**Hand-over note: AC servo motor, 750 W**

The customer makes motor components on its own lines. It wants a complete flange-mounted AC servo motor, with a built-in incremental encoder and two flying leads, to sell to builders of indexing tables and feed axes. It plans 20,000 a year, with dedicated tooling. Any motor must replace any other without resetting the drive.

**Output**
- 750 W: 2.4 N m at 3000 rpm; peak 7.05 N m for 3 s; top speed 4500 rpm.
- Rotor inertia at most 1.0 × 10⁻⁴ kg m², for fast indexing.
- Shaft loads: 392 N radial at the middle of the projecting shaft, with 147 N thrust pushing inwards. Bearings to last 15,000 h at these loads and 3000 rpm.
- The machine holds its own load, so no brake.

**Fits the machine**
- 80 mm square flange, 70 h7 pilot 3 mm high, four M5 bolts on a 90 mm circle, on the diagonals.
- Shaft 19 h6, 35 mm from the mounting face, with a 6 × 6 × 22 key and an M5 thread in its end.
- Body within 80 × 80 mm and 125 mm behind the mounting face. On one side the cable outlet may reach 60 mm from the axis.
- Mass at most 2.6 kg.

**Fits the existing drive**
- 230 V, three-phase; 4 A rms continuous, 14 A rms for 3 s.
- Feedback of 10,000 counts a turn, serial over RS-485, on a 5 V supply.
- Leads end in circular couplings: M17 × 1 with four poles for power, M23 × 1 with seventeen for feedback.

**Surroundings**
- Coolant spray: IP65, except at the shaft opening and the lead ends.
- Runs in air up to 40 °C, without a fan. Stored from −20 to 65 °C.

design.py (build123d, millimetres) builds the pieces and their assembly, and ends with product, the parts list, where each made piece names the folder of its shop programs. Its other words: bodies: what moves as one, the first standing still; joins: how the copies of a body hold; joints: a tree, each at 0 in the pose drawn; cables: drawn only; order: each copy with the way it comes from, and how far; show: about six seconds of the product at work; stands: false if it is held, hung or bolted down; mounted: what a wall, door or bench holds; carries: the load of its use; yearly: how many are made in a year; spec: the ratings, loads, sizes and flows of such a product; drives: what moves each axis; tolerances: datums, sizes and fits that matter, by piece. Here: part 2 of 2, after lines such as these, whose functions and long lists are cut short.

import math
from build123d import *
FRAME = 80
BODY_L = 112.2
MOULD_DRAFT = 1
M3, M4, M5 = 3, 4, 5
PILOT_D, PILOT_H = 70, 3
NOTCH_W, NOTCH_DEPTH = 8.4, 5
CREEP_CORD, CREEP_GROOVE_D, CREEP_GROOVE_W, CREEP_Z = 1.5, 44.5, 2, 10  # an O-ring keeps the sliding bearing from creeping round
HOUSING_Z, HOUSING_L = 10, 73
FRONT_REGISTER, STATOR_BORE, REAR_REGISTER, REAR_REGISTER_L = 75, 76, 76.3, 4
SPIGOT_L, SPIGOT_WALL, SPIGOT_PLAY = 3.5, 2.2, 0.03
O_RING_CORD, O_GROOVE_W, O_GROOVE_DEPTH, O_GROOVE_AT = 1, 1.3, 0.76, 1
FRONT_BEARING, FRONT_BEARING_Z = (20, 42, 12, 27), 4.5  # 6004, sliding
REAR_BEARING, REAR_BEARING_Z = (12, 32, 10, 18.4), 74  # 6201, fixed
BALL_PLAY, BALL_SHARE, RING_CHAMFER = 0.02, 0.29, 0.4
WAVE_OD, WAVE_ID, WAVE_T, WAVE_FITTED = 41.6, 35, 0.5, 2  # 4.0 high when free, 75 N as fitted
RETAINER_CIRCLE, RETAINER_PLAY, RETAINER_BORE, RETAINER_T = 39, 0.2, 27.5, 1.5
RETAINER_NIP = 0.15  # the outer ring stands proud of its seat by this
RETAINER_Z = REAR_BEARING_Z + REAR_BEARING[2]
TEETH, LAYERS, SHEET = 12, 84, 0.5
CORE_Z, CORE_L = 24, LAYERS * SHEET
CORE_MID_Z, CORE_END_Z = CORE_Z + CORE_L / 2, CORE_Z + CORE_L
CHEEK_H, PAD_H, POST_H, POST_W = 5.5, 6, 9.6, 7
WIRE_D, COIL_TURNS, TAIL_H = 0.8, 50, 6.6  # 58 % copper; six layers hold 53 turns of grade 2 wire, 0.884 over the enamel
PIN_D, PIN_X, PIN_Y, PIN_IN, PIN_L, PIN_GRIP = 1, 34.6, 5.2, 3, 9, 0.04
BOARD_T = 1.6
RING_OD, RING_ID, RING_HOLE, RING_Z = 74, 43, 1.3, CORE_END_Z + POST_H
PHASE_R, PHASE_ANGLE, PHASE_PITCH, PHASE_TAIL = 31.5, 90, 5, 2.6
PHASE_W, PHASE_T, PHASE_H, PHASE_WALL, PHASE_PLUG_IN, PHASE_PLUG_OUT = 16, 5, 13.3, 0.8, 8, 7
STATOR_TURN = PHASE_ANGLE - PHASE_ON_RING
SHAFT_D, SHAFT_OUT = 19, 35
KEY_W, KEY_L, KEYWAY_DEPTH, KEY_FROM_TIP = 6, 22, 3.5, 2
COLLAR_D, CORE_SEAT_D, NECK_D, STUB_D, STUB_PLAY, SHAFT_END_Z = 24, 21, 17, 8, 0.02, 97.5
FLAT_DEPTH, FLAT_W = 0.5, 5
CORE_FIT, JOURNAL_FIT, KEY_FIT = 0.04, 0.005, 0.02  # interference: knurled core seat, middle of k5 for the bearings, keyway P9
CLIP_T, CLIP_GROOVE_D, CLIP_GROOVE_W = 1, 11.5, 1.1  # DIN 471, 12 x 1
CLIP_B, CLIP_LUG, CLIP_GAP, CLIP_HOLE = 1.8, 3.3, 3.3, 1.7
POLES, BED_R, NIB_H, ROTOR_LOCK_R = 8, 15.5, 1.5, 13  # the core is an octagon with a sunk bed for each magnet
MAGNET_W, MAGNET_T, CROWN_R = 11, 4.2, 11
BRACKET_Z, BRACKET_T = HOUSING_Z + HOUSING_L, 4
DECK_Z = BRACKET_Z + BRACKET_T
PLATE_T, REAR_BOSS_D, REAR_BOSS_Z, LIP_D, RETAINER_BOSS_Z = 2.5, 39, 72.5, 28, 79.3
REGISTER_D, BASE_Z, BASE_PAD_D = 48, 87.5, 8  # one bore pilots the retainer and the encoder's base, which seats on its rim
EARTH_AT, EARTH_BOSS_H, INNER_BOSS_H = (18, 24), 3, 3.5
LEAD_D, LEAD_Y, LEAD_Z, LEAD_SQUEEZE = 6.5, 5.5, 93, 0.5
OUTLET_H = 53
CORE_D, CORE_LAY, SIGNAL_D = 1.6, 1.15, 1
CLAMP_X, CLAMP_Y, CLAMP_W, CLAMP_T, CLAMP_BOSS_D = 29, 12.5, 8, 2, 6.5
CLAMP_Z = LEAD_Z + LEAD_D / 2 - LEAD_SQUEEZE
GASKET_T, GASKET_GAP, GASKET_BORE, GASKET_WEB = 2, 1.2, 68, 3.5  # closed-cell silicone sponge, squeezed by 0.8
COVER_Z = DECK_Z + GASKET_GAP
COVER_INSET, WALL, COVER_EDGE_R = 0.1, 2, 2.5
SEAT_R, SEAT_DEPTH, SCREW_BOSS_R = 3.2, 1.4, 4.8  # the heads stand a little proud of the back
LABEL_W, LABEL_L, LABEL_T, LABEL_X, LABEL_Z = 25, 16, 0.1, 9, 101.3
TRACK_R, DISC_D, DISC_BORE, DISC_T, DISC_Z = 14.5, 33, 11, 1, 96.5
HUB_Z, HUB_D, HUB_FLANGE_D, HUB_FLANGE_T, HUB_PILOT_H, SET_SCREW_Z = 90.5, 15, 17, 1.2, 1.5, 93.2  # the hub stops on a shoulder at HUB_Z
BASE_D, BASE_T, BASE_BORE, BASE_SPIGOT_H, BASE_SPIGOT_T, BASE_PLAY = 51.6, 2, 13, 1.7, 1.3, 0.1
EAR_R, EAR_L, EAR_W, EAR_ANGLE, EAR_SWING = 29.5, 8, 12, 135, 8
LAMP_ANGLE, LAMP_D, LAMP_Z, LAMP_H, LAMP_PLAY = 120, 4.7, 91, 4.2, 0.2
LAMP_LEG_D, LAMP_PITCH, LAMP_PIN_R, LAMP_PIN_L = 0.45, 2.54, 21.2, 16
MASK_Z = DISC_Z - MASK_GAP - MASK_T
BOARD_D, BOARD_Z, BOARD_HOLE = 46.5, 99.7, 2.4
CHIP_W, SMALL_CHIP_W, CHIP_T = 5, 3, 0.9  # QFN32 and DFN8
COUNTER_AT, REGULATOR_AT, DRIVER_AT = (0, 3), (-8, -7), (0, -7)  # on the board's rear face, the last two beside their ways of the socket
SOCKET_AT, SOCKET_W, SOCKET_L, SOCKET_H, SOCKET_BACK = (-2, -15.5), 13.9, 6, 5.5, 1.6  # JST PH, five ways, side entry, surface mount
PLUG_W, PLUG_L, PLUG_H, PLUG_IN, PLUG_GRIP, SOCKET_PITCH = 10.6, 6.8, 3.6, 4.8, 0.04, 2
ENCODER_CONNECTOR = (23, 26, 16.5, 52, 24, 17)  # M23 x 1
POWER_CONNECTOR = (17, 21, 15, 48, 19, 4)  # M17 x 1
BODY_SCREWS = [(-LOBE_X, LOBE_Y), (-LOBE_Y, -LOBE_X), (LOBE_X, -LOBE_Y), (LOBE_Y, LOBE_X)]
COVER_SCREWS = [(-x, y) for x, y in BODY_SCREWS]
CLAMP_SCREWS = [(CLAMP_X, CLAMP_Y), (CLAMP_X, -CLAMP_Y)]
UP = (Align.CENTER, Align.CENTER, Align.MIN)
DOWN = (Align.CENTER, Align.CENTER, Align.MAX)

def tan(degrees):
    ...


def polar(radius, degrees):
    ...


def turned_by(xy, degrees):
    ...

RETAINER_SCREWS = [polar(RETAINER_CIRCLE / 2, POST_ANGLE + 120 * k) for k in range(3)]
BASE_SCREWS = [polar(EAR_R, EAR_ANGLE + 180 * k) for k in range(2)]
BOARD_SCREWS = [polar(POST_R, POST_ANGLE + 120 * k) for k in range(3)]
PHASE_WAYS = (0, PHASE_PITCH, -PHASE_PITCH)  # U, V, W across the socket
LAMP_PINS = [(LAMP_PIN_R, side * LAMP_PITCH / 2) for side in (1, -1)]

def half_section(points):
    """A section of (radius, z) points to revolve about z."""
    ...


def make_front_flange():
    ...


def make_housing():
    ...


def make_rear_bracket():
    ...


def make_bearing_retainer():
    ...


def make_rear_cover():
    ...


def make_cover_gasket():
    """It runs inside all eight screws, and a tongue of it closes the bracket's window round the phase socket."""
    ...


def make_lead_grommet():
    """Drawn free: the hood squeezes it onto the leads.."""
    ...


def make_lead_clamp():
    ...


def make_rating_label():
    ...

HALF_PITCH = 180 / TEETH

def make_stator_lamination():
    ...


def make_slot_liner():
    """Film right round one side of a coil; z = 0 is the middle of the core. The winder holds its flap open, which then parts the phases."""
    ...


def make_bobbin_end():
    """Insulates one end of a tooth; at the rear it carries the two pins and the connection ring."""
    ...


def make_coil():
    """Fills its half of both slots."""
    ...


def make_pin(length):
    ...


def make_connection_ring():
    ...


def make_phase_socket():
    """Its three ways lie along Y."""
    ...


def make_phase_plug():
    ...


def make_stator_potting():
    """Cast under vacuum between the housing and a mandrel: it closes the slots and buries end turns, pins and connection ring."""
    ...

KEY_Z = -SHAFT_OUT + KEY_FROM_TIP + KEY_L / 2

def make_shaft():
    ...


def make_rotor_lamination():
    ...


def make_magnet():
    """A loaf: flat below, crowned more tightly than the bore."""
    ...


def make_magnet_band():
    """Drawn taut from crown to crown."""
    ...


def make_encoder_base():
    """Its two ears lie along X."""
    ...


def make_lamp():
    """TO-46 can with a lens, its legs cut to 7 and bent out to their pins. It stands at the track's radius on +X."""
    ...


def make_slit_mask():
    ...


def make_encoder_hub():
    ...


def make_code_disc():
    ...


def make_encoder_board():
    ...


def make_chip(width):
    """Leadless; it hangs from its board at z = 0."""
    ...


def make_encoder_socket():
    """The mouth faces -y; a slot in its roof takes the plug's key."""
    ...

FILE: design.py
def make_encoder_plug():
    with BuildPart() as plug:
        with Locations((0, SOCKET_BACK - SOCKET_L + PLUG_IN, (SOCKET_H - PLUG_H) / 2)):
            Box(PLUG_W, PLUG_L, PLUG_H, align=(Align.CENTER, Align.MAX, Align.MIN))
            Box(PLUG_W / 2, PLUG_L, (SOCKET_H + PLUG_H) / 2, align=(Align.CENTER, Align.MAX, Align.MIN))
    return plug.part


# ---- Bought parts

def make_screw(d, length, head_d, head_h, round_r, key):
    """Cap, button and pan heads; key is the hexagon's width, or 0 for a cross recess."""
    with BuildPart() as screw:
        Cylinder(head_d / 2, head_h, align=UP)
        fillet(screw.edges().sort_by(Axis.Z)[-1], round_r)
        Cylinder(d / 2, length, align=DOWN)
        chamfer(screw.edges().sort_by(Axis.Z)[0], 0.12 * d)
        with BuildSketch(Plane.XY.offset(head_h)):
            if key:
                RegularPolygon(key / 2, 6, major_radius=False)
            else:
                with PolarLocations(0, 2, 0, 180):
                    Rectangle(head_d / 2, d / 4)
        extrude(amount=-0.55 * head_h, mode=Mode.SUBTRACT)
    return screw.part


def make_set_screw():
    with BuildPart() as screw:
        Cylinder(M3 / 2, 4, align=DOWN)
        chamfer(screw.edges().sort_by(Axis.Z)[0], 0.12 * M3)
        with BuildSketch():
            RegularPolygon(0.75, 6, major_radius=False)
        extrude(amount=-1.5, mode=Mode.SUBTRACT)
    return screw.part


def make_washer(bore, outside, thickness):
    with BuildPart() as washer:
        Cylinder(outside / 2, thickness, align=UP)
        Hole(bore / 2)
    return washer.part


def make_inner_ring(bore, outside, width, shoulder):
    with BuildPart() as ring:
        Cylinder(shoulder / 2, width, align=UP)
        Hole(bore / 2)
        chamfer(ring.edges().filter_by(GeomType.CIRCLE).group_by(SortBy.RADIUS)[0], RING_CHAMFER)
        with Locations((0, 0, width / 2)):  # raceway
            Torus((outside + bore) / 4, BALL_SHARE * (outside - bore) / 2 + BALL_PLAY, mode=Mode.SUBTRACT)
    return ring.part


def make_outer_ring(bore, outside, width, shoulder):
    """With the balls and both seals, which lie a little below its faces."""
    with BuildPart() as ring:
        Cylinder(outside / 2, width, align=UP)
        chamfer(ring.edges().filter_by(GeomType.CIRCLE), RING_CHAMFER)
        Hole(shoulder / 2 + 0.05)
        with Locations((0, 0, 0), (0, 0, width)):
            Cylinder(outside / 2 - 0.145 * (outside - bore), 0.6, mode=Mode.SUBTRACT)
        with Locations((0, 0, width / 2)):
            Torus((outside + bore) / 4, BALL_SHARE * (outside - bore) / 2)
    return ring.part


def wave_edge(radius):
    wave = (WAVE_FITTED - WAVE_T) / 2
    return Edge.make_spline([(*polar(radius, a), wave + wave * math.cos(math.radians(3 * a))) for a in range(0, 360, 10)], periodic=True)


def make_wave_washer():
    """At its working height: the flange presses it onto the front bearing's outer ring, which preloads both bearings."""
    with BuildPart() as washer:
        extrude(Face.make_surface_from_curves(wave_edge(WAVE_ID / 2), wave_edge(WAVE_OD / 2)), amount=WAVE_T, dir=(0, 0, 1))
    return washer.part


def make_o_ring(inside, outside, cord):
    """In its gland between two diameters, and squeezed alike by both."""
    with BuildPart() as ring:
        Torus((inside + outside) / 4, cord / 2)
    return ring.part


def make_circlip():
    """Sprung into its groove; the ring thins toward its two lugs."""
    inner, across = CLIP_GROOVE_D / 2, (CLIP_GAP + CLIP_LUG) / 2
    down = math.sqrt((inner + CLIP_LUG - CLIP_HOLE) ** 2 - across**2)
    with BuildPart() as clip:
        with BuildSketch() as flat:
            with Locations((0, 0.2 * CLIP_B)):
                Circle(inner + 0.8 * CLIP_B)
            with Locations((-across, -0.6 * inner), (across, -0.6 * inner)):
                Rectangle(CLIP_LUG, inner + CLIP_LUG, align=(Align.CENTER, Align.MAX))
            Circle(inner + CLIP_LUG, mode=Mode.INTERSECT)
            Circle(inner, mode=Mode.SUBTRACT)
            Rectangle(CLIP_GAP, inner + 2 * CLIP_LUG, align=(Align.CENTER, Align.MAX), mode=Mode.SUBTRACT)
            fillet(flat.vertices(), 0.15 * CLIP_B)
            with Locations((-across, -down), (across, -down)):
                Circle(CLIP_HOLE / 2, mode=Mode.SUBTRACT)
        extrude(amount=CLIP_T)
    return clip.part


def make_key():
    with BuildPart() as key:
        with BuildSketch():
            SlotOverall(KEY_L, KEY_W)
        extrude(amount=KEY_W)
        chamfer(key.faces().sort_by(Axis.Z)[0].edges() + key.faces().sort_by(Axis.Z)[-1].edges(), 0.3)
    return key.part


LUG_T, LUG_BARREL, LUG_L = 0.75, 3.3, 9


def make_earth_lug():
    with BuildPart() as lug:
        with BuildSketch():
            Circle(2.85)
            Rectangle(LUG_L / 2, 0.85 * LUG_BARREL, align=(Align.MIN, Align.CENTER))
            Circle(1.6, mode=Mode.SUBTRACT)
        extrude(amount=LUG_T)
        with BuildSketch(Plane.YZ.offset(LUG_L)):
            with Locations((0, LUG_BARREL / 2)):
                Circle(LUG_BARREL / 2)
                Circle(LUG_BARREL / 2 - LUG_T, mode=Mode.SUBTRACT)
        extrude(amount=-4.8)
    return lug.part


def make_connector_shell(thread, body, shell_l, length, flats, poles):
    """The mouth is at z = 0."""
    r, bore, crests = thread / 2, thread / 2 - 1.6, int(0.57 * shell_l)
    ridges = [p for k in range(crests) for p in ((r - 0.55, 2 + k), (r, 2.5 + k))]
    with BuildPart() as shell:
        revolve(half_section([(bore, 0), (r - 1.1, 0), (r - 0.8, 0.3), (r - 0.8, 2), *ridges, (r - 0.55, 2 + crests), (r - 0.55, shell_l - 3.5),
                              (r - 0.2, shell_l - 3.2), (r - 0.2, shell_l - 1), (r - 0.8, shell_l - 0.6), (r - 0.8, shell_l), (bore, shell_l)]), Axis.Z)
        with Locations(Location((0, 0, 0.5), (0, 0, 20))):  # polarising key
            with Locations((bore, 0)):
                Box(1.4, 2, shell_l - 6, align=UP)
    return shell.part


def make_connector_insert(thread, body, shell_l, length, flats, poles):
    bore = thread / 2 - 1.6
    rings = [(0.7 * bore, 11), (0.33 * bore, poles - 11)] if poles > 11 else [(0.5 * bore, poles)]
    with BuildPart() as insert:
        with Locations((0, 0, shell_l)):
            Cylinder(bore, 5, align=DOWN)
        with BuildSketch(Plane.XY.offset(shell_l - 5)):
            for radius, count in rings:
                with PolarLocations(radius, count):
                    Circle(0.5)
        extrude(amount=-5)
    return insert.part


def make_connector_body(thread, body, shell_l, length, flats, poles):
    """Back shell with its seam, and gland nut with the rubber seal in its mouth; both have spanner flats."""
    r, nut, seam, joint = body / 2, body / 2 - 0.4, *(shell_l + share * (length - shell_l) for share in (0.33, 0.46))
    seal = [(5.7, length), (5.7, length - 1.2), (5, length - 1.2), (4.4, length - 0.1), (LEAD_D / 2, length - 0.1)]
    with BuildPart() as back:
        revolve(half_section([(0, shell_l), (r - 0.4, shell_l), (r, shell_l + 0.4), (r, seam - 0.2), (r - 0.2, seam), (r, seam + 0.2), (r, joint - 1),
                              (nut, joint), (nut, length), *seal, (LEAD_D / 2, shell_l + 4), (0, shell_l + 4)]), Axis.Z)
        fillet(back.faces().sort_by(Axis.Z)[-1].outer_wire().edges(), 3.2)
        for start, long, turn in ((shell_l, 0.35 * (length - shell_l), 0), (length - 8, 8, -55)):
            with Locations((0, 0, start)):
                with PolarLocations(flats / 2, 2, turn):
                    Box(body, body, long, align=(Align.MIN, Align.CENTER, Align.MIN), mode=Mode.SUBTRACT)
    return back.part



MOTOR = Location(Plane((0, 0, FRAME / 2), x_dir=(0, 1, 0), z_dir=(1, 0, 0)))
FLIP = Rot(180, 0, 0)
ENCODER_MOUTH, ENCODER_WAY = Vector(-29.5, -66, 8.8), Vector(polar(1, 35)[0], 0, polar(1, 35)[1])
POWER_BACK, POWER_WAY = Vector(134, -11, 70.5), Vector(-0.45, -0.9, 0.15).normalized()
ENCODER_PLACE = Location(Plane(ENCODER_MOUTH, x_dir=(0, -1, 0), z_dir=ENCODER_WAY)) * Rot(0, 0, 35)
POWER_PLACE = Location(Plane(POWER_BACK - POWER_WAY * POWER_CONNECTOR[3], z_dir=POWER_WAY))
TOOTH_ANGLES = [STATOR_TURN + 2 * HALF_PITCH * k for k in range(TEETH)]
O_RING_AT = O_GROOVE_AT + O_GROOVE_W / 2
LUG_Z, LOCK_WASHER_T, WASHER_T = DECK_Z + EARTH_BOSS_H, 0.8, 0.5
LABEL_Y = FRAME / 2 - COVER_INSET - (LABEL_Z - COVER_Z) * tan(MOULD_DRAFT)


def at(z, xy=(0, 0), turn=0):
    return MOTOR * Rot(0, 0, turn) * Pos(*xy, z)


if __name__ == "__main__":
    stator_lamination, rotor_lamination, magnet = make_stator_lamination(), make_rotor_lamination(), make_magnet()
    liner, bobbin_end, bobbin_pin, coil = make_slot_liner(), make_bobbin_end(), make_pin(PIN_L), make_coil()
    body_screw, button_screw = make_screw(M4, 12, 7, 4, 0.4, 3), make_screw(M3, 8, 5.7, 1.65, 1.4, 2)
    cover_screw, board_screw = make_screw(M3, 25, 5.6, 2.4, 1.3, 0), make_screw(2.2, 6.5, 4.2, 1.8, 0.8, 0)
    washer, retainer_screw, lamp_pin = make_washer(3.2, 7, WASHER_T), make_screw(M3, 6, 5.7, 1.65, 1.4, 2), make_pin(LAMP_PIN_L)
    assembly = Compound(children=[
        at(0) * make_front_flange(),  # Front flange-1
        at(HOUSING_Z) * make_housing(),  # Housing-1
        at(BRACKET_Z) * make_rear_bracket(),  # Rear bracket-1
        at(DECK_Z - (GASKET_T - GASKET_GAP) / 2) * make_cover_gasket(),  # Cover gasket-1
        at(COVER_Z) * make_rear_cover(),  # Rear cover-1
        at(LABEL_Z, (LABEL_X, LABEL_Y)) * Rot(MOULD_DRAFT - 90, 0, 0) * make_rating_label(),  # Rating label-1
        at(HOUSING_Z + O_RING_AT) * make_o_ring(FRONT_REGISTER - 2 * O_GROOVE_DEPTH, FRONT_REGISTER, O_RING_CORD),  # Front O-ring-1
        at(BRACKET_Z - O_RING_AT) * make_o_ring(REAR_REGISTER - 2 * O_GROOVE_DEPTH, REAR_REGISTER, O_RING_CORD),  # Rear O-ring-1
        at(CREEP_Z) * make_o_ring(FRONT_BEARING[1], CREEP_GROOVE_D, CREEP_CORD),  # Bearing O-ring-1
        *[at(NOTCH_DEPTH, xy) * FLIP * body_screw for xy in BODY_SCREWS],  # Body screw, thread lock
        *[at(DECK_Z, xy) * body_screw for xy in BODY_SCREWS],  # Body screw, thread lock
        *[at(BODY_L - SEAT_DEPTH, xy) * cover_screw for xy in COVER_SCREWS],  # Cover screw, thread lock
        *[at(CORE_Z + SHEET * k, turn=a) * stator_lamination for a in TOOTH_ANGLES for k in range(LAYERS)],  # Stator lamination
        *[at(CORE_MID_Z, turn=a) * Rot(side, 0, 0) * liner for a in TOOTH_ANGLES for side in (0, 180)],  # Slot liner
        *[at(z, turn=a) * Rot(side, 0, 0) * bobbin_end for a in TOOTH_ANGLES for z, side in ((CORE_END_Z, 0), (CORE_Z, 180))],  # Bobbin end
        *[at(CORE_END_Z + PAD_H - PIN_IN, (PIN_X, y), a) * bobbin_pin for a in TOOTH_ANGLES for y in (PIN_Y, -PIN_Y)],  # Bobbin pin
        *[at(CORE_MID_Z, turn=a) * coil for a in TOOTH_ANGLES],  # Stator coil
        at(RING_Z, turn=STATOR_TURN) * make_connection_ring(),  # Connection ring-1
        at(RING_Z + BOARD_T, (PHASE_R, 0), PHASE_ANGLE) * make_phase_socket(),  # Phase socket-1
        at(RING_Z + BOARD_T, (PHASE_R, 0), PHASE_ANGLE) * make_phase_plug(),  # Phase plug-1
        at(0, turn=STATOR_TURN) * make_stator_potting(),  # Stator potting-1
        at(0) * make_shaft(),  # Shaft-1
        at(KEY_Z, (SHAFT_D / 2 - KEYWAY_DEPTH, 0)) * Rot(0, 90, 0) * make_key(),  # Key-1
        *[at(CORE_Z + SHEET * k) * rotor_lamination for k in range(LAYERS)],  # Rotor lamination
        *[at(CORE_Z, turn=360 * k / POLES) * magnet for k in range(POLES)],  # Rotor magnet
        at(CORE_Z) * make_magnet_band(),  # Magnet band-1
        at(FRONT_BEARING_Z) * make_inner_ring(*FRONT_BEARING),  # Front bearing inner ring-1
        at(FRONT_BEARING_Z) * make_outer_ring(*FRONT_BEARING),  # Front bearing outer ring-1
        at(RETAINER_Z) * make_circlip(),  # Shaft circlip-1
        at(REAR_BEARING_Z) * make_inner_ring(*REAR_BEARING),  # Rear bearing inner ring-1
        at(REAR_BEARING_Z) * make_outer_ring(*REAR_BEARING),  # Rear bearing outer ring-1
        at(FRONT_BEARING_Z - WAVE_FITTED) * make_wave_washer(),  # Wave washer-1
        at(RETAINER_Z) * make_bearing_retainer(),  # Bearing retainer-1
        *[at(RETAINER_Z + RETAINER_T, xy) * retainer_screw for xy in RETAINER_SCREWS],  # Retainer screw, thread lock
        at(BASE_Z, turn=EAR_ANGLE) * make_encoder_base(),  # Encoder base-1
        *[at(BASE_Z + BASE_T, xy) * washer for xy in BASE_SCREWS],  # Base washer
        *[at(BASE_Z + BASE_T + WASHER_T, xy) * button_screw for xy in BASE_SCREWS],  # Base screw, thread lock
        at(LAMP_Z, turn=LAMP_ANGLE) * make_lamp(),  # Encoder LED-1
        *[at(BASE_Z + BASE_T - PIN_IN, xy, LAMP_ANGLE) * lamp_pin for xy in LAMP_PINS],  # Lamp pin
        at(MASK_Z, (TRACK_R, 0), LAMP_ANGLE) * make_slit_mask(),  # Slit mask-1
        at(HUB_Z) * make_encoder_hub(),  # Encoder hub-1
        at(SET_SCREW_Z, (STUB_D / 2 - FLAT_DEPTH + 4, 0)) * Rot(0, 90, 0) * make_set_screw(),  # Hub set screw, thread lock-1
        at(DISC_Z) * make_code_disc(),  # Encoder disc-1
        at(BOARD_Z) * make_encoder_board(),  # Encoder board-1
        at(BOARD_Z, (TRACK_R, 0), LAMP_ANGLE) * make_chip(CHIP_W),  # Encoder receiver-1
        at(BOARD_Z + BOARD_T, COUNTER_AT) * FLIP * make_chip(CHIP_W),  # Encoder counter-1
        at(BOARD_Z + BOARD_T, REGULATOR_AT) * FLIP * make_chip(SMALL_CHIP_W),  # Encoder regulator-1
        at(BOARD_Z + BOARD_T, DRIVER_AT) * FLIP * make_chip(SMALL_CHIP_W),  # Encoder driver-1
        at(BOARD_Z + BOARD_T, SOCKET_AT) * make_encoder_socket(),  # Board socket-1
        at(BOARD_Z + BOARD_T, SOCKET_AT) * make_encoder_plug(),  # Board plug-1
        *[at(BOARD_Z + BOARD_T, xy) * board_screw for xy in BOARD_SCREWS],  # Board screw
        at(LUG_Z, EARTH_AT) * Rot(0, 0, -90) * make_earth_lug(),  # Earth lug-1
        at(LUG_Z + LUG_T, EARTH_AT) * make_washer(3.1, 6.2, LOCK_WASHER_T),  # Earth lock washer-1
        at(LUG_Z + LUG_T + LOCK_WASHER_T, EARTH_AT) * button_screw,  # Earth screw-1
        at(COVER_Z) * make_lead_grommet(),  # Lead grommet-1
        at(CLAMP_Z, (CLAMP_X, 0)) * make_lead_clamp(),  # Lead clamp-1
        *[at(CLAMP_Z + CLAMP_T, xy) * button_screw for xy in CLAMP_SCREWS],  # Clamp screw, thread lock
        ENCODER_PLACE * make_connector_shell(*ENCODER_CONNECTOR),  # Encoder plug shell-1
        ENCODER_PLACE * make_connector_insert(*ENCODER_CONNECTOR),  # Encoder plug insert-1
        ENCODER_PLACE * make_connector_body(*ENCODER_CONNECTOR),  # Encoder plug body-1
        POWER_PLACE * make_connector_shell(*POWER_CONNECTOR),  # Power plug shell-1
        POWER_PLACE * make_connector_insert(*POWER_CONNECTOR),  # Power plug insert-1
        POWER_PLACE * make_connector_body(*POWER_CONNECTOR),  # Power plug body-1
    ])


# ---- The product

REAR, FRONT = [1, 0, 0], [-1, 0, 0]


def point(x, y, z):
    """A point or, with z from the mounting face, a place in the motor, in the product's frame."""
    return [z, x, y + FRAME / 2]


def way(x, y, z):
    return [z, x, y]


def copies(piece, count, first=0):
    return [f"{piece}-{first + k + 1}" for k in range(count)]


def put(names, side=None, travel=20, **more):
    step = {"put": [names] if isinstance(names, str) else names, **more}
    return {**step, "from": side, "travel": travel} if side else step


def bought(name, material, finish, grams, **more):
    return {"bought": name, "material": material, "finish": finish, "grams": grams, **more}


def made(folder, material, finish, **more):
    return {"folder": folder, "material": material, "finish": finish, **more}


def cable(d, finish, *through):
    return {"d": d, "finish": finish, "through": [["frame", list(place), list(heading)] for place, heading in through]}


def lead_path(y, route, end, heading):
    """Places and headings of a lead: from behind its clamp, out through the grommet and along its route into its connector."""
    places = [Vector(point(OUTLET_H + 1, y, LEAD_Z)), *map(Vector, route), end]
    bends = [(b, ((b - a).normalized() + (c - b).normalized()).normalized()) for a, b, c in zip(places, places[1:], places[2:])]
    out = Vector(way(1, 0, 0))
    return [(Vector(point(JACKET_X, y, LEAD_Z)), out), (places[0], out), *bends, (end, heading), (end + heading * INSIDE_PLUG, heading)]


def core(d, finish, lead, offset, *through):
    """A single core: from the connector through the jacket, off its middle by the offset, then by places and headings in the motor's own frame."""
    jacketed = [(place + Vector(way(0, *offset)), -heading) for place, heading in lead[::-1]]
    return cable(d, finish, *jacketed, *[(point(*place), way(*heading)) for place, heading in through])


def phase_core(k, colour):
    """Up past the encoder's board and down into one way of the phase plug."""
    side, (x, y) = -PHASE_WAYS[k] / PHASE_PITCH, turned_by((PHASE_R, PHASE_WAYS[k]), PHASE_ANGLE)
    top = RING_Z + BOARD_T + PHASE_H + PHASE_PLUG_OUT
    return core(CORE_D, colour, POWER_LEAD, polar(CORE_LAY, 90 - 90 * side), ((17.6 + CORE_LAY * side, 12.5, LEAD_Z + 3.2 - CORE_LAY * abs(side)), (0, 1, 0.35)),
                ((16.5 + 1.7 * side, 22, BOARD_Z + 0.8), (-0.45, 0.75, 0.45)), ((x + 4.6, y - 2.8, top + 5.5), (-0.85, 0.5, 0)), ((x, y, top), (0, 0, -1)))


def earth_core():
    return core(CORE_D, "#8fb21e plastic", POWER_LEAD, (0, -CORE_LAY), ((EARTH_AT[0], LEAD_Y + 5, LUG_Z + LUG_BARREL / 2), (0, 1, 0)),
                ((EARTH_AT[0], EARTH_AT[1] - LUG_L, LUG_Z + LUG_BARREL / 2), (0, 1, 0)))


def signal_core(k, colour):
    """Round the board's rim into one way of the plug."""
    (a, b), x = polar(1.2, 72 * k), SOCKET_AT[0] + SOCKET_PITCH * (k - 2)
    back, height = SOCKET_AT[1] + SOCKET_BACK - SOCKET_L + PLUG_IN - PLUG_L, BOARD_Z + BOARD_T + SOCKET_H / 2
    return core(SIGNAL_D, colour, ENCODER_LEAD, (a, b), ((19 + a, -13, LEAD_Z + 1.5 + b), (0, -1, 0.2)),
                ((16 + a, -25 + b, BOARD_Z + b), (-0.7, -0.6, 0.5)), ((x + 5.5, back - 7.5 + k, height), (-1, 0, 0)), ((x, back, height), (0, 1, 0)))


def spigot_limits(bore, z, way, **more):
    """Sizes of a spigot and of its O-ring groove."""
    return [{"at": [(bore - SPIGOT_PLAY) / 2, 0, z + way * O_GROOVE_AT / 2], "size": "js7", **more},
            {"at": [bore / 2 - O_GROOVE_DEPTH, 0, z + way * O_RING_AT], "size": "js8", "ra": 1.6}]


def tooth_parts(k):
    return (copies("Stator lamination", LAYERS, k * LAYERS), copies("Slot liner", 2, 2 * k), copies("Bobbin end", 2, 2 * k),
            copies("Bobbin pin", 2, 2 * k), f"Stator coil-{k + 1}")


def pack(name, sheets):
    """One step is one stroke of the die, which presses each new sheet onto the last and delivers the pack whole."""
    return {"group": name, "steps": [put(sheets[0]), *[put(sheet, REAR, 3) for sheet in sheets[1:]]]}


def pack_joins(sheets):
    return [[a, b, "press"] for a, b in zip(sheets, sheets[1:])]


def tooth_steps(k):
    stack, liners, (rear, front), pins, winding = tooth_parts(k)
    flanks = [way(*polar(1, TOOTH_ANGLES[k] + side), 0) for side in (90, -90)]
    return [pack(f"stator pack {k + 1}", stack), {"group": f"tooth {k + 1}", "steps": [
        put(f"@stator pack {k + 1}"), put(rear, REAR), put(front, FRONT),
        *[put(film, flank, 10) for film, flank in zip(liners, flanks)], put(pins, REAR), put(winding, in_place="wound")]}]


def tooth_joins(k):
    """Liners, bobbin ends and coil are set in the potting resin."""
    stack, liners, (rear, front), pins, winding = tooth_parts(k)
    some, neighbours = slice(LAYERS // 12, None, LAYERS // 4), tooth_parts((k + 1) % TEETH)[0]
    return [*pack_joins(stack),
            *[[a, b, "weld"] for a, b in zip(stack[some], neighbours[some])], *[[sheet, "Housing-1", "glue"] for sheet in stack[some]],
            *[[piece, POTTING, "glue"] for piece in (rear, front, winding)], *[[film, winding, "glue"] for film in liners], [winding, rear, "tie"],
            *[join for pin in pins for join in ([pin, rear, "press"], [pin, winding, "solder"], [pin, "Connection ring-1", "solder"])]]


POTTING, LAMP_PIN_COPIES = "Stator potting-1", copies("Lamp pin", 2)
ROTOR_STACK, MAGNETS = copies("Rotor lamination", LAYERS), copies("Rotor magnet", POLES)
FRONT_RINGS = ["Front bearing inner ring-1", "Front bearing outer ring-1"]
REAR_RINGS = ["Rear bearing inner ring-1", "Rear bearing outer ring-1"]
SET_SCREW = "Hub set screw, thread lock-1"
BOARD_CHIPS = ["Encoder counter-1", "Encoder regulator-1", "Encoder driver-1"]
ENCODER_PLUG = "circular coupling connector M23 x 1, 17 pins, IP67"
PHASE_PLUG = "keyed power connector, 3 pins, 5 mm pitch, 400 V 15 A, 125 C"
POWER_PLUG = "circular coupling connector M17 x 1, 3 pins and earth, 630 V 20 A, IP67"
JACKET_X, INSIDE_PLUG = CLAMP_X - CLAMP_W / 2 - 2, 28
POWER_ROUTE = [(87, 68, 47), (70, 73, 52), (51, 66, 65), (39, 49, 78.5), (30.5, 33, 84.5), (22.5, 8, 87.5), (19, -14, 86.5), (21, -35, 81), (29, -46, 72),
               (42, -52, 63), (54, -55, 57), (76, -56, 52.5), (99, -57.5, 58.5), (112, -54, 65.5), (123, -45, 73), (130, -31, 77)]
ENCODER_ROUTE = [(91, 72, 34), (79, 88, 39), (66, 90, 54), (69, 78, 75), (79, 70, 86), (92, 63, 93.5), (105, 55, 98), (119, 43.5, 99.5), (134.5, 34, 97),
                 (146, 22, 91), (152, 9, 82), (149, -8, 72), (137, -24, 66), (115.5, -40.5, 63.5), (98, -49, 62), (80, -62, 62), (57, -68, 56.5), (36, -68, 50)]
POWER_LEAD = lead_path(LEAD_Y, POWER_ROUTE, POWER_BACK, -POWER_WAY)
ENCODER_LEAD = lead_path(-LEAD_Y, ENCODER_ROUTE, ENCODER_MOUTH + ENCODER_WAY * ENCODER_CONNECTOR[3], -ENCODER_WAY)

product = {
    "name": "AC servo motor 750 W, 3000 rpm, with incremental encoder",
    "yearly": 20000,
    "pieces": {
        "Front flange": made("front_flange", "aluminium A380", "aluminium"),  # ADC12
        "Housing": made("housing", "aluminium 6063-T6", "aluminium"),
        "Rear bracket": made("rear_bracket", "aluminium A380", "aluminium"),
        "Cover gasket": made("cover_gasket", "foam", "#dcdcda rubber"),  # closed-cell silicone sponge
        "Rear cover": made("rear_cover", "PBT-GF30 V0", "#2c2d2f plastic"),
        "Rating label": made("rating_label", "PET", "white plastic"),
        "Stator lamination": made("stator_lamination", "electrical steel M400-50A", "steel"),
        "Slot liner": made("slot_liner", "PET", "#e8e2c8 plastic", flexible=True),
        "Bobbin end": made("bobbin_end", "PBT-GF30 V0", "black plastic"),
        "Connection ring": made("connection_ring", "FR4", "green plastic"),  # beside the coils it needs the Tg 170 grade
        "Shaft": made("shaft", "steel C45", "bright steel"),
        "Rotor lamination": made("rotor_lamination", "electrical steel M400-50A", "steel"),
        "Bearing retainer": made("bearing_retainer", "structural steel S355", "zinc steel"),
        "Encoder base": made("encoder_base", "PBT-GF30 V0", "black plastic"),
        "Encoder hub": made("encoder_hub", "brass C360", "brass"),
        "Encoder board": made("encoder_board", "FR4", "green plastic"),
        "Lead grommet": made("lead_grommet", "rubber NBR", "black rubber"),
        "Lead clamp": made("lead_clamp", "structural steel S355", "zinc steel"),
        # four coils in series to a phase, in star: 0.8 ohm, 0.64 N m/A, 39 V per 1000 rpm
        "Stator coil": bought(f"enamelled copper wire {WIRE_D} mm, grade 2, class F, {COIL_TURNS} turns, 4 A", "copper", "copper", 28),
        "Bobbin pin": bought(f"tinned terminal pin {PIN_D} x {PIN_L}, knurled at the foot", "brass", "tin", 0.06),
        "Lamp pin": bought(f"tinned terminal pin {PIN_D} x {LAMP_PIN_L}, knurled at the foot", "brass", "tin", 0.1),
        "Stator potting": bought("mineral-filled epoxy potting resin, class F, V0", "epoxy", "#3a3632 plastic", 75),
        "Rotor magnet": bought(f"neodymium loaf magnet N42SH, {MAGNET_W} x {MAGNET_T} x {CORE_L:.0f}, crown R{CROWN_R}, nickel plated", "neodymium", "nickel", 13),
        "Magnet band": bought("resin-impregnated glass-fibre banding tape 0.25", "glass fibre", "#c9b86a plastic", 2.4),
        "Key": bought("parallel key DIN6885 A 6 x 6 x 22, steel C45", "steel C45", "bright steel", 5.9),
        # both bearings are the sealed type with C3 clearance and polyurea grease for 150 C
        "Front bearing inner ring": {"bought": "BEARING 6004"},
        "Front bearing outer ring": {"bought": "BEARING 6004"},
        "Rear bearing inner ring": {"bought": "BEARING 6201"},
        "Rear bearing outer ring": {"bought": "BEARING 6201"},
        "Shaft circlip": bought("shaft circlip DIN 471 12 x 1, groove 11.5 x 1.1", "spring steel", "blackened spring steel", 0.496),
        "Wave washer": bought("wave spring washer for bearing 6004, 41.6 x 35 x 0.5, 75 N", "spring steel", "bright steel", 1.558, flexible=True),
        "Front O-ring": {"bought": "ORING 73x1", "material": "rubber FKM"},
        "Rear O-ring": {"bought": "ORING 74x1", "material": "rubber FKM"},
        "Bearing O-ring": {"bought": "ORING 42x1.5", "material": "rubber FKM"},

        "Body screw, thread lock": {"bought": "ISO4762 M4x12", "finish": "blackened steel"},
        "Cover screw, thread lock": {"bought": "ISO7045 M3x25", "finish": "zinc steel"},
        "Retainer screw, thread lock": {"bought": "ISO7380 M3x6"},
        "Base screw, thread lock": {"bought": "ISO7380 M3x8"},
        "Earth screw": {"bought": "ISO7380 M3x8"},
        "Clamp screw, thread lock": {"bought": "ISO7380 M3x8"},
        "Hub set screw, thread lock": {"bought": "ISO4026 M3x4"},
        "Board screw": {"bought": "TAPPING 2.2x6.5"},
        "Base washer": {"bought": "ISO7089 M3"},
        "Earth lock washer": bought("spring lock washer M3, DIN 127 B, 3.1 x 6.2 x 0.8", "zinc steel", "zinc steel", 0.114),
        "Earth lug": bought("crimp ring terminal M3, bare, 0.5-1.5 mm2", "copper, tinned", "tin", 0.42),
        "Phase socket": bought(f"board socket of a {PHASE_PLUG}", "PBT-GF30 V0", "black plastic", 1.8),
        "Phase plug": bought(f"crimp plug of a {PHASE_PLUG}", "PBT-GF30 V0", "black plastic", 1.9),
        "Encoder LED": bought("infrared LED 850 nm with collimating lens, TO-46, 50 mA", "steel", "gold", 0.3),
        "Slit mask": bought("chrome-on-glass slit mask for 2500 lines", "glass", "clear", 0.05),
        "Encoder disc": bought("chrome-on-glass code disc 33 x 11 x 1, 2500 lines, index and 8-pole commutation tracks", "glass", "clear", 1.9),
        "Encoder receiver": bought("encoder photodiode array, six channels with comparators and lamp control, QFN32, 3.3 V", "epoxy", "black plastic", 0.06),
        "Encoder counter": bought("microcontroller with quadrature counter and serial port, QFN32, 3.3 V, 125 C", "epoxy", "black plastic", 0.06),
        "Encoder regulator": bought("linear regulator 5 V to 3.3 V, 300 mA, DFN8 3 x 3, 125 C", "epoxy", "black plastic", 0.02),
        "Encoder driver": bought("RS-485 transceiver 3.3 V, 10 Mbit/s, DFN8 3 x 3, 125 C", "epoxy", "black plastic", 0.02),
        "Board socket": bought("JST PH socket S5B-PH-SM4-TB, surface mount, 5 pins, 2 A", "PA6", "white plastic", 0.5),
        "Board plug": bought("JST PH plug PHR-5, 5 pins, 2 A", "PA6", "white plastic", 0.2),
        "Encoder plug shell": bought(ENCODER_PLUG, "brass", "nickel", 11),
        "Encoder plug insert": bought(ENCODER_PLUG, "PBT-GF30", "black plastic", 5),
        "Encoder plug body": bought(ENCODER_PLUG, "PA6-GF30", "#2c2d2f plastic", 42),
        "Power plug shell": bought(POWER_PLUG, "brass", "nickel", 7),
        "Power plug insert": bought(POWER_PLUG, "PBT-GF30", "black plastic", 3),
        "Power plug body": bought(POWER_PLUG, "PA6-GF30", "#2c2d2f plastic", 25),
    },
    "bodies": {
        "frame": ["Front flange-1", "Housing-1", "Rear bracket-1"],
        "rotor": ["Shaft-1", "Key-1", *ROTOR_STACK, *MAGNETS, "Magnet band-1", FRONT_RINGS[0], "Shaft circlip-1", REAR_RINGS[0],
                  "Encoder hub-1", SET_SCREW, "Encoder disc-1"],
    },
    "joins": [
        *[join for k in range(TEETH) for join in tooth_joins(k)],
        [POTTING, "Housing-1", "glue"], ["Phase socket-1", "Connection ring-1", "solder"],
        *pack_joins(ROTOR_STACK), *[[sheet, "Shaft-1", "press"] for sheet in ROTOR_STACK],
        *[join for loaf in MAGNETS for join in ([loaf, ROTOR_STACK[LAYERS // 2 - 1], "glue"], [loaf, "Magnet band-1", "glue"])],
        ["Key-1", "Shaft-1", "press"], [FRONT_RINGS[0], "Shaft-1", "press"], [REAR_RINGS[0], "Shaft-1", "press"],
        ["Shaft circlip-1", "Shaft-1", "snap"],
        ["Encoder disc-1", "Encoder hub-1", "glue"], ["Slit mask-1", "Encoder base-1", "glue"], ["Encoder LED-1", "Encoder base-1", "glue"],
        *[join for pin in LAMP_PIN_COPIES for join in ([pin, "Encoder base-1", "press"], [pin, "Encoder LED-1", "solder"], [pin, "Encoder board-1", "solder"])],
        ["Encoder receiver-1", "Encoder board-1", "solder"], ["Board socket-1", "Encoder board-1", "solder"],
        *[[chip, "Encoder board-1", "solder"] for chip in BOARD_CHIPS],
        # both plugs hold by their contacts and friction locks, and pull out by hand
        ["Board plug-1", "Board socket-1", "press"], ["Phase plug-1", "Phase socket-1", "press"],
        ["Rating label-1", "Rear cover-1", "glue"],
    ],
    "joints": [{"name": "shaft", "type": "hinge", "on": "frame", "moves": "rotor", "at": point(0, 0, CORE_MID_Z), "axis": REAR}],
    "drives": [{"joint": "shaft", "by": [f"Stator lamination-{LAYERS // 2}", MAGNETS[0]], "rated": 2.4, "peak": 7.05, "speed": 27000, "brake": False}],
    # Supply, from the servo drive in its cabinet, which also holds the fuses and the stop circuit:
    #   motor rail, three phases of 0 to 230 V, 4 A rms, 12.1 A rms for 3 s: power plug, power lead (4 x 0.75 mm2), phase plug and socket,
    #   connection ring, coils; earth by its lug to the bracket
    #   encoder rail, 5 V, 0.15 A: encoder plug, encoder lead (two pairs and a shield), board plug, encoder board; the position returns on the RS-485 pair at 2.5 Mbit/s
    # Both leads are extruded cable, and come threaded through the grommet, with connector, plug and lug crimped on and tested.
    # The clamp squeezes each jacket by 1 mm onto its cores, which lie slack behind it.
    "cables": [
        cable(LEAD_D, "#2b2b2b rubber", *POWER_LEAD),
        cable(LEAD_D, "#2b2b2b rubber", *ENCODER_LEAD),
        *[phase_core(k, colour) for k, colour in enumerate(("red plastic", "white plastic", "blue plastic"))],  # U, V, W
        earth_core(),
        *[signal_core(k, f"{colour} plastic") for k, colour in enumerate(("red", "black", "blue", "purple", "grey"))],  # 5 V, 0 V, data pair, shield
    ],
    "order": [
        *[group for k in range(TEETH) for group in tooth_steps(k)],
        # the teeth are closed round a mandrel and their twelve seams are laser welded
        {"group": "ring", "steps": [put("Connection ring-1"), put("Phase socket-1", REAR)]},
        {"group": "stator", "steps": [put("@tooth 1"), *[put(f"@tooth {k + 1}", REAR, 70) for k in range(1, TEETH)], put("@ring", REAR)]},
        # the housing is heated to 200 C; a nest for the phase socket sets the stator's angle in it
        {"group": "wound housing", "steps": [put("Housing-1"), put("@stator", REAR, 75), put(POTTING, in_place="poured")]},
        pack("rotor pack", ROTOR_STACK),
        # the magnets are magnetised once they are banded, with a north pole over the keyway; then the rotor is balanced
        {"group": "rotor", "steps": [
            put("Shaft-1"), put("@rotor pack", REAR, 80),
            *[put(loaf, way(*polar(1, 360 * k / POLES), 0)) for k, loaf in enumerate(MAGNETS)], put("Magnet band-1", in_place="wound"), put(FRONT_RINGS, FRONT, 60)]},
        {"group": "lamp holder", "steps": [put("Encoder base-1"), put(LAMP_PIN_COPIES, REAR), put("Encoder LED-1", REAR), put("Slit mask-1", REAR)]},
        {"group": "board", "steps": [put("Encoder board-1"), put("Encoder receiver-1", FRONT), put(BOARD_CHIPS, REAR), put("Board socket-1", REAR)]},
        {"group": "bracket", "steps": [put("Rear bracket-1"), put("Rear O-ring-1", FRONT), put(REAR_RINGS, REAR), put("Bearing retainer-1", REAR),
                                       put(copies("Retainer screw, thread lock", 3), REAR)]},
        {"group": "stator frame", "steps": [put("@wound housing"), put("@bracket", REAR, 30), put(copies("Body screw, thread lock", 4, 4), REAR)]},
        # The rotor stands in the press with its shaft's tip on the anvil. The frame is guided down over it, and a sleeve presses
        # the rear bearing's inner ring home against the shaft's shoulder, so that no force goes through the balls of either bearing.
        {"group": "motor core", "steps": [put("@rotor"), put("@stator frame", REAR, 100), put("Shaft circlip-1", REAR)]},
        # the front bearing slides into the flange, and the four screws compress the wave washer
        put("Front flange-1"), put("Front O-ring-1", REAR), put("Wave washer-1", REAR), put("Bearing O-ring-1", REAR), put("@motor core", REAR, 60),
        put(copies("Body screw, thread lock", 4), FRONT),
        put("@lamp holder", REAR), put(copies("Base washer", 2), REAR), put(copies("Base screw, thread lock", 2), REAR),
        put("Encoder hub-1", REAR), put(SET_SCREW, way(1, 0, 0), 8),
        # Direct current from U to V and W locks the rotor. The disc, free to turn all round on its hub, is set to the edge of its U track under a camera,
        # centred on the motor's own bearings, and its glue is cured. With the board on, the base's slots trim the last degree to the back-EMF.
        put("Encoder disc-1", REAR), put("@board", REAR), put(copies("Board screw", 3), REAR),
        put("Cover gasket-1", REAR), put("Lead grommet-1", REAR), put("Earth lug-1", way(0, 1, 0), 30), put("Earth lock washer-1", REAR), put("Earth screw-1", REAR),
        put("Phase plug-1", REAR), put("Board plug-1", way(0, -1, 0), 10), put("Lead clamp-1", REAR), put(copies("Clamp screw, thread lock", 2), REAR),
        put("Rear cover-1", REAR, 30), put(copies("Cover screw, thread lock", 4), REAR, 30), put("Rating label-1", way(0, 1, 0)), put("Key-1", way(1, 0, 0)),
        put([f"Encoder plug {part}-1" for part in ("shell", "insert", "body")], list(-ENCODER_WAY)),
        put([f"Power plug {part}-1" for part in ("shell", "insert", "body")], list(-POWER_WAY)),
    ],
    "show": [
        {"move": {"shaft": 90}, "seconds": 0.7}, {"move": {"shaft": 180}, "seconds": 0.7}, {"move": {"shaft": 270}, "seconds": 0.7},
        {"move": {"shaft": 1080}, "seconds": 2, "steady": True}, {"move": {"shaft": 0}, "seconds": 2},
    ],
    "carries": [{"on": ["Shaft-1"], "newtons": 392}],
    "tolerances": {
        "Front flange": {"general": "ISO 2768-mK", "datums": [[PILOT_D / 2 + 2, 0, 0], [PILOT_D / 2, 0, -PILOT_H / 2]], "features": [
            {"at": [PILOT_D / 2, 0, -PILOT_H / 2], "size": "h7"},
            {"at": [FRONT_BEARING[1] / 2, 0, FRONT_BEARING_Z + 2], "size": "H6", "position": 0.03, "ra": 0.8},
            {"at": [CREEP_GROOVE_D / 2, 0, CREEP_Z], "size": "JS9"}, *spigot_limits(FRONT_REGISTER, HOUSING_Z, 1, position=0.03)]},
        "Housing": {"general": "ISO 2768-mK", "datums": [[FRAME / 2 - 1, 0, 0], [FRONT_REGISTER / 2, 0, 5]], "features": [
            {"at": [FRONT_REGISTER / 2, 0, 5], "size": "H7", "ra": 1.6},
            {"at": [STATOR_BORE / 2, 0, HOUSING_L / 2], "size": [-0.02, 0.004], "position": 0.03, "ra": 1.6},
            {"at": [REAR_REGISTER / 2, 0, HOUSING_L - REAR_REGISTER_L / 2], "size": "H7", "position": 0.03, "ra": 1.6}]},
        "Rear bracket": {"general": "ISO 2768-mK", "datums": [[-FRAME / 2 + 1, 0, 0], [(REAR_REGISTER - SPIGOT_PLAY) / 2, 0, -O_GROOVE_AT / 2]], "features": [
            *spigot_limits(REAR_REGISTER, 0, -1),
            {"at": [REAR_BEARING[1] / 2, 0, REAR_BEARING_Z + 5 - BRACKET_Z], "size": "JS6", "position": 0.03, "ra": 1.6},
            {"at": [REGISTER_D / 2, 0, DECK_Z - 1 - BRACKET_Z], "size": "H8", "position": 0.03},
            *[{"at": [0, -radius, z - BRACKET_Z], "place": 0.02} for radius, z in (
                (LIP_D / 2 + 1, REAR_BEARING_Z), (RETAINER_CIRCLE / 2, RETAINER_Z - RETAINER_NIP), (REGISTER_D / 2 + 1, BASE_Z))]]},
        "Shaft": {"general": "ISO 2768-mK", "datums": [[-NECK_D / 2 + 1, 0, REAR_BEARING_Z], [FRONT_BEARING[0] / 2, 0, FRONT_BEARING_Z + 6]], "features": [
            {"at": [-SHAFT_D / 2, 0, KEY_Z], "size": "h6", "position": 0.02, "ra": 0.8},
            *[{"at": [SHAFT_D / 2 - 2, side * (KEY_W - KEY_FIT) / 2, KEY_Z], "place": 0.015} for side in (1, -1)],
            # the journals are drawn in the middle of k5: 0.001 to 0.02 tight, which leaves a C3 bearing about 0.012 of its clearance
            {"at": [FRONT_BEARING[0] / 2, 0, FRONT_BEARING_Z + 6], "size": "js5", "ra": 0.8},
            {"at": [REAR_BEARING[0] / 2, 0, REAR_BEARING_Z + 4], "size": "js5", "position": 0.02, "ra": 0.8},
            {"at": [-(CORE_SEAT_D + CORE_FIT) / 2, 0, CORE_MID_Z], "size": "js7", "position": 0.03},
            {"at": [-(STUB_D - STUB_PLAY) / 2, 0, SET_SCREW_Z], "size": "js6", "position": 0.02, "ra": 0.8},
            {"at": [-STUB_D / 2 - 1, 0, HUB_Z], "place": 0.02}]},
        "Encoder hub": {"general": "ISO 2768-fH", "datums": [[-HUB_D / 2 + 1, 0, 0], [-STUB_D / 2, 0, 3]], "features": [
            {"at": [-STUB_D / 2, 0, 3], "size": "H7"}, {"at": [HUB_D / 2, 0, DISC_Z - HUB_Z], "place": 0.02}]},
    },
    "stands": False,
    "mounted": ["Front flange-1"],
    "spec": {
        "grams": 2300, "volts": 230, "watts": 750, "ip": 65, "rpm": 4500,
        "celsius": [-20, 65], "ambient": 85,  # storage range; air round the encoder at full load, the connection ring lies in about 120
        "mates": [["Front flange-1", "PCD 90"], ["Shaft-1", "M5"]],
        "loads": [{"on": "Shaft-1", "newtons": 392, "way": [0, 0, -1], "at": point(0, 0, -SHAFT_OUT / 2)},
                  {"on": "Shaft-1", "newtons": 147, "way": REAR, "at": point(0, 0, -SHAFT_OUT)},
                  {"joint": "shaft", "newton_metres": 7.05}],
    },
}
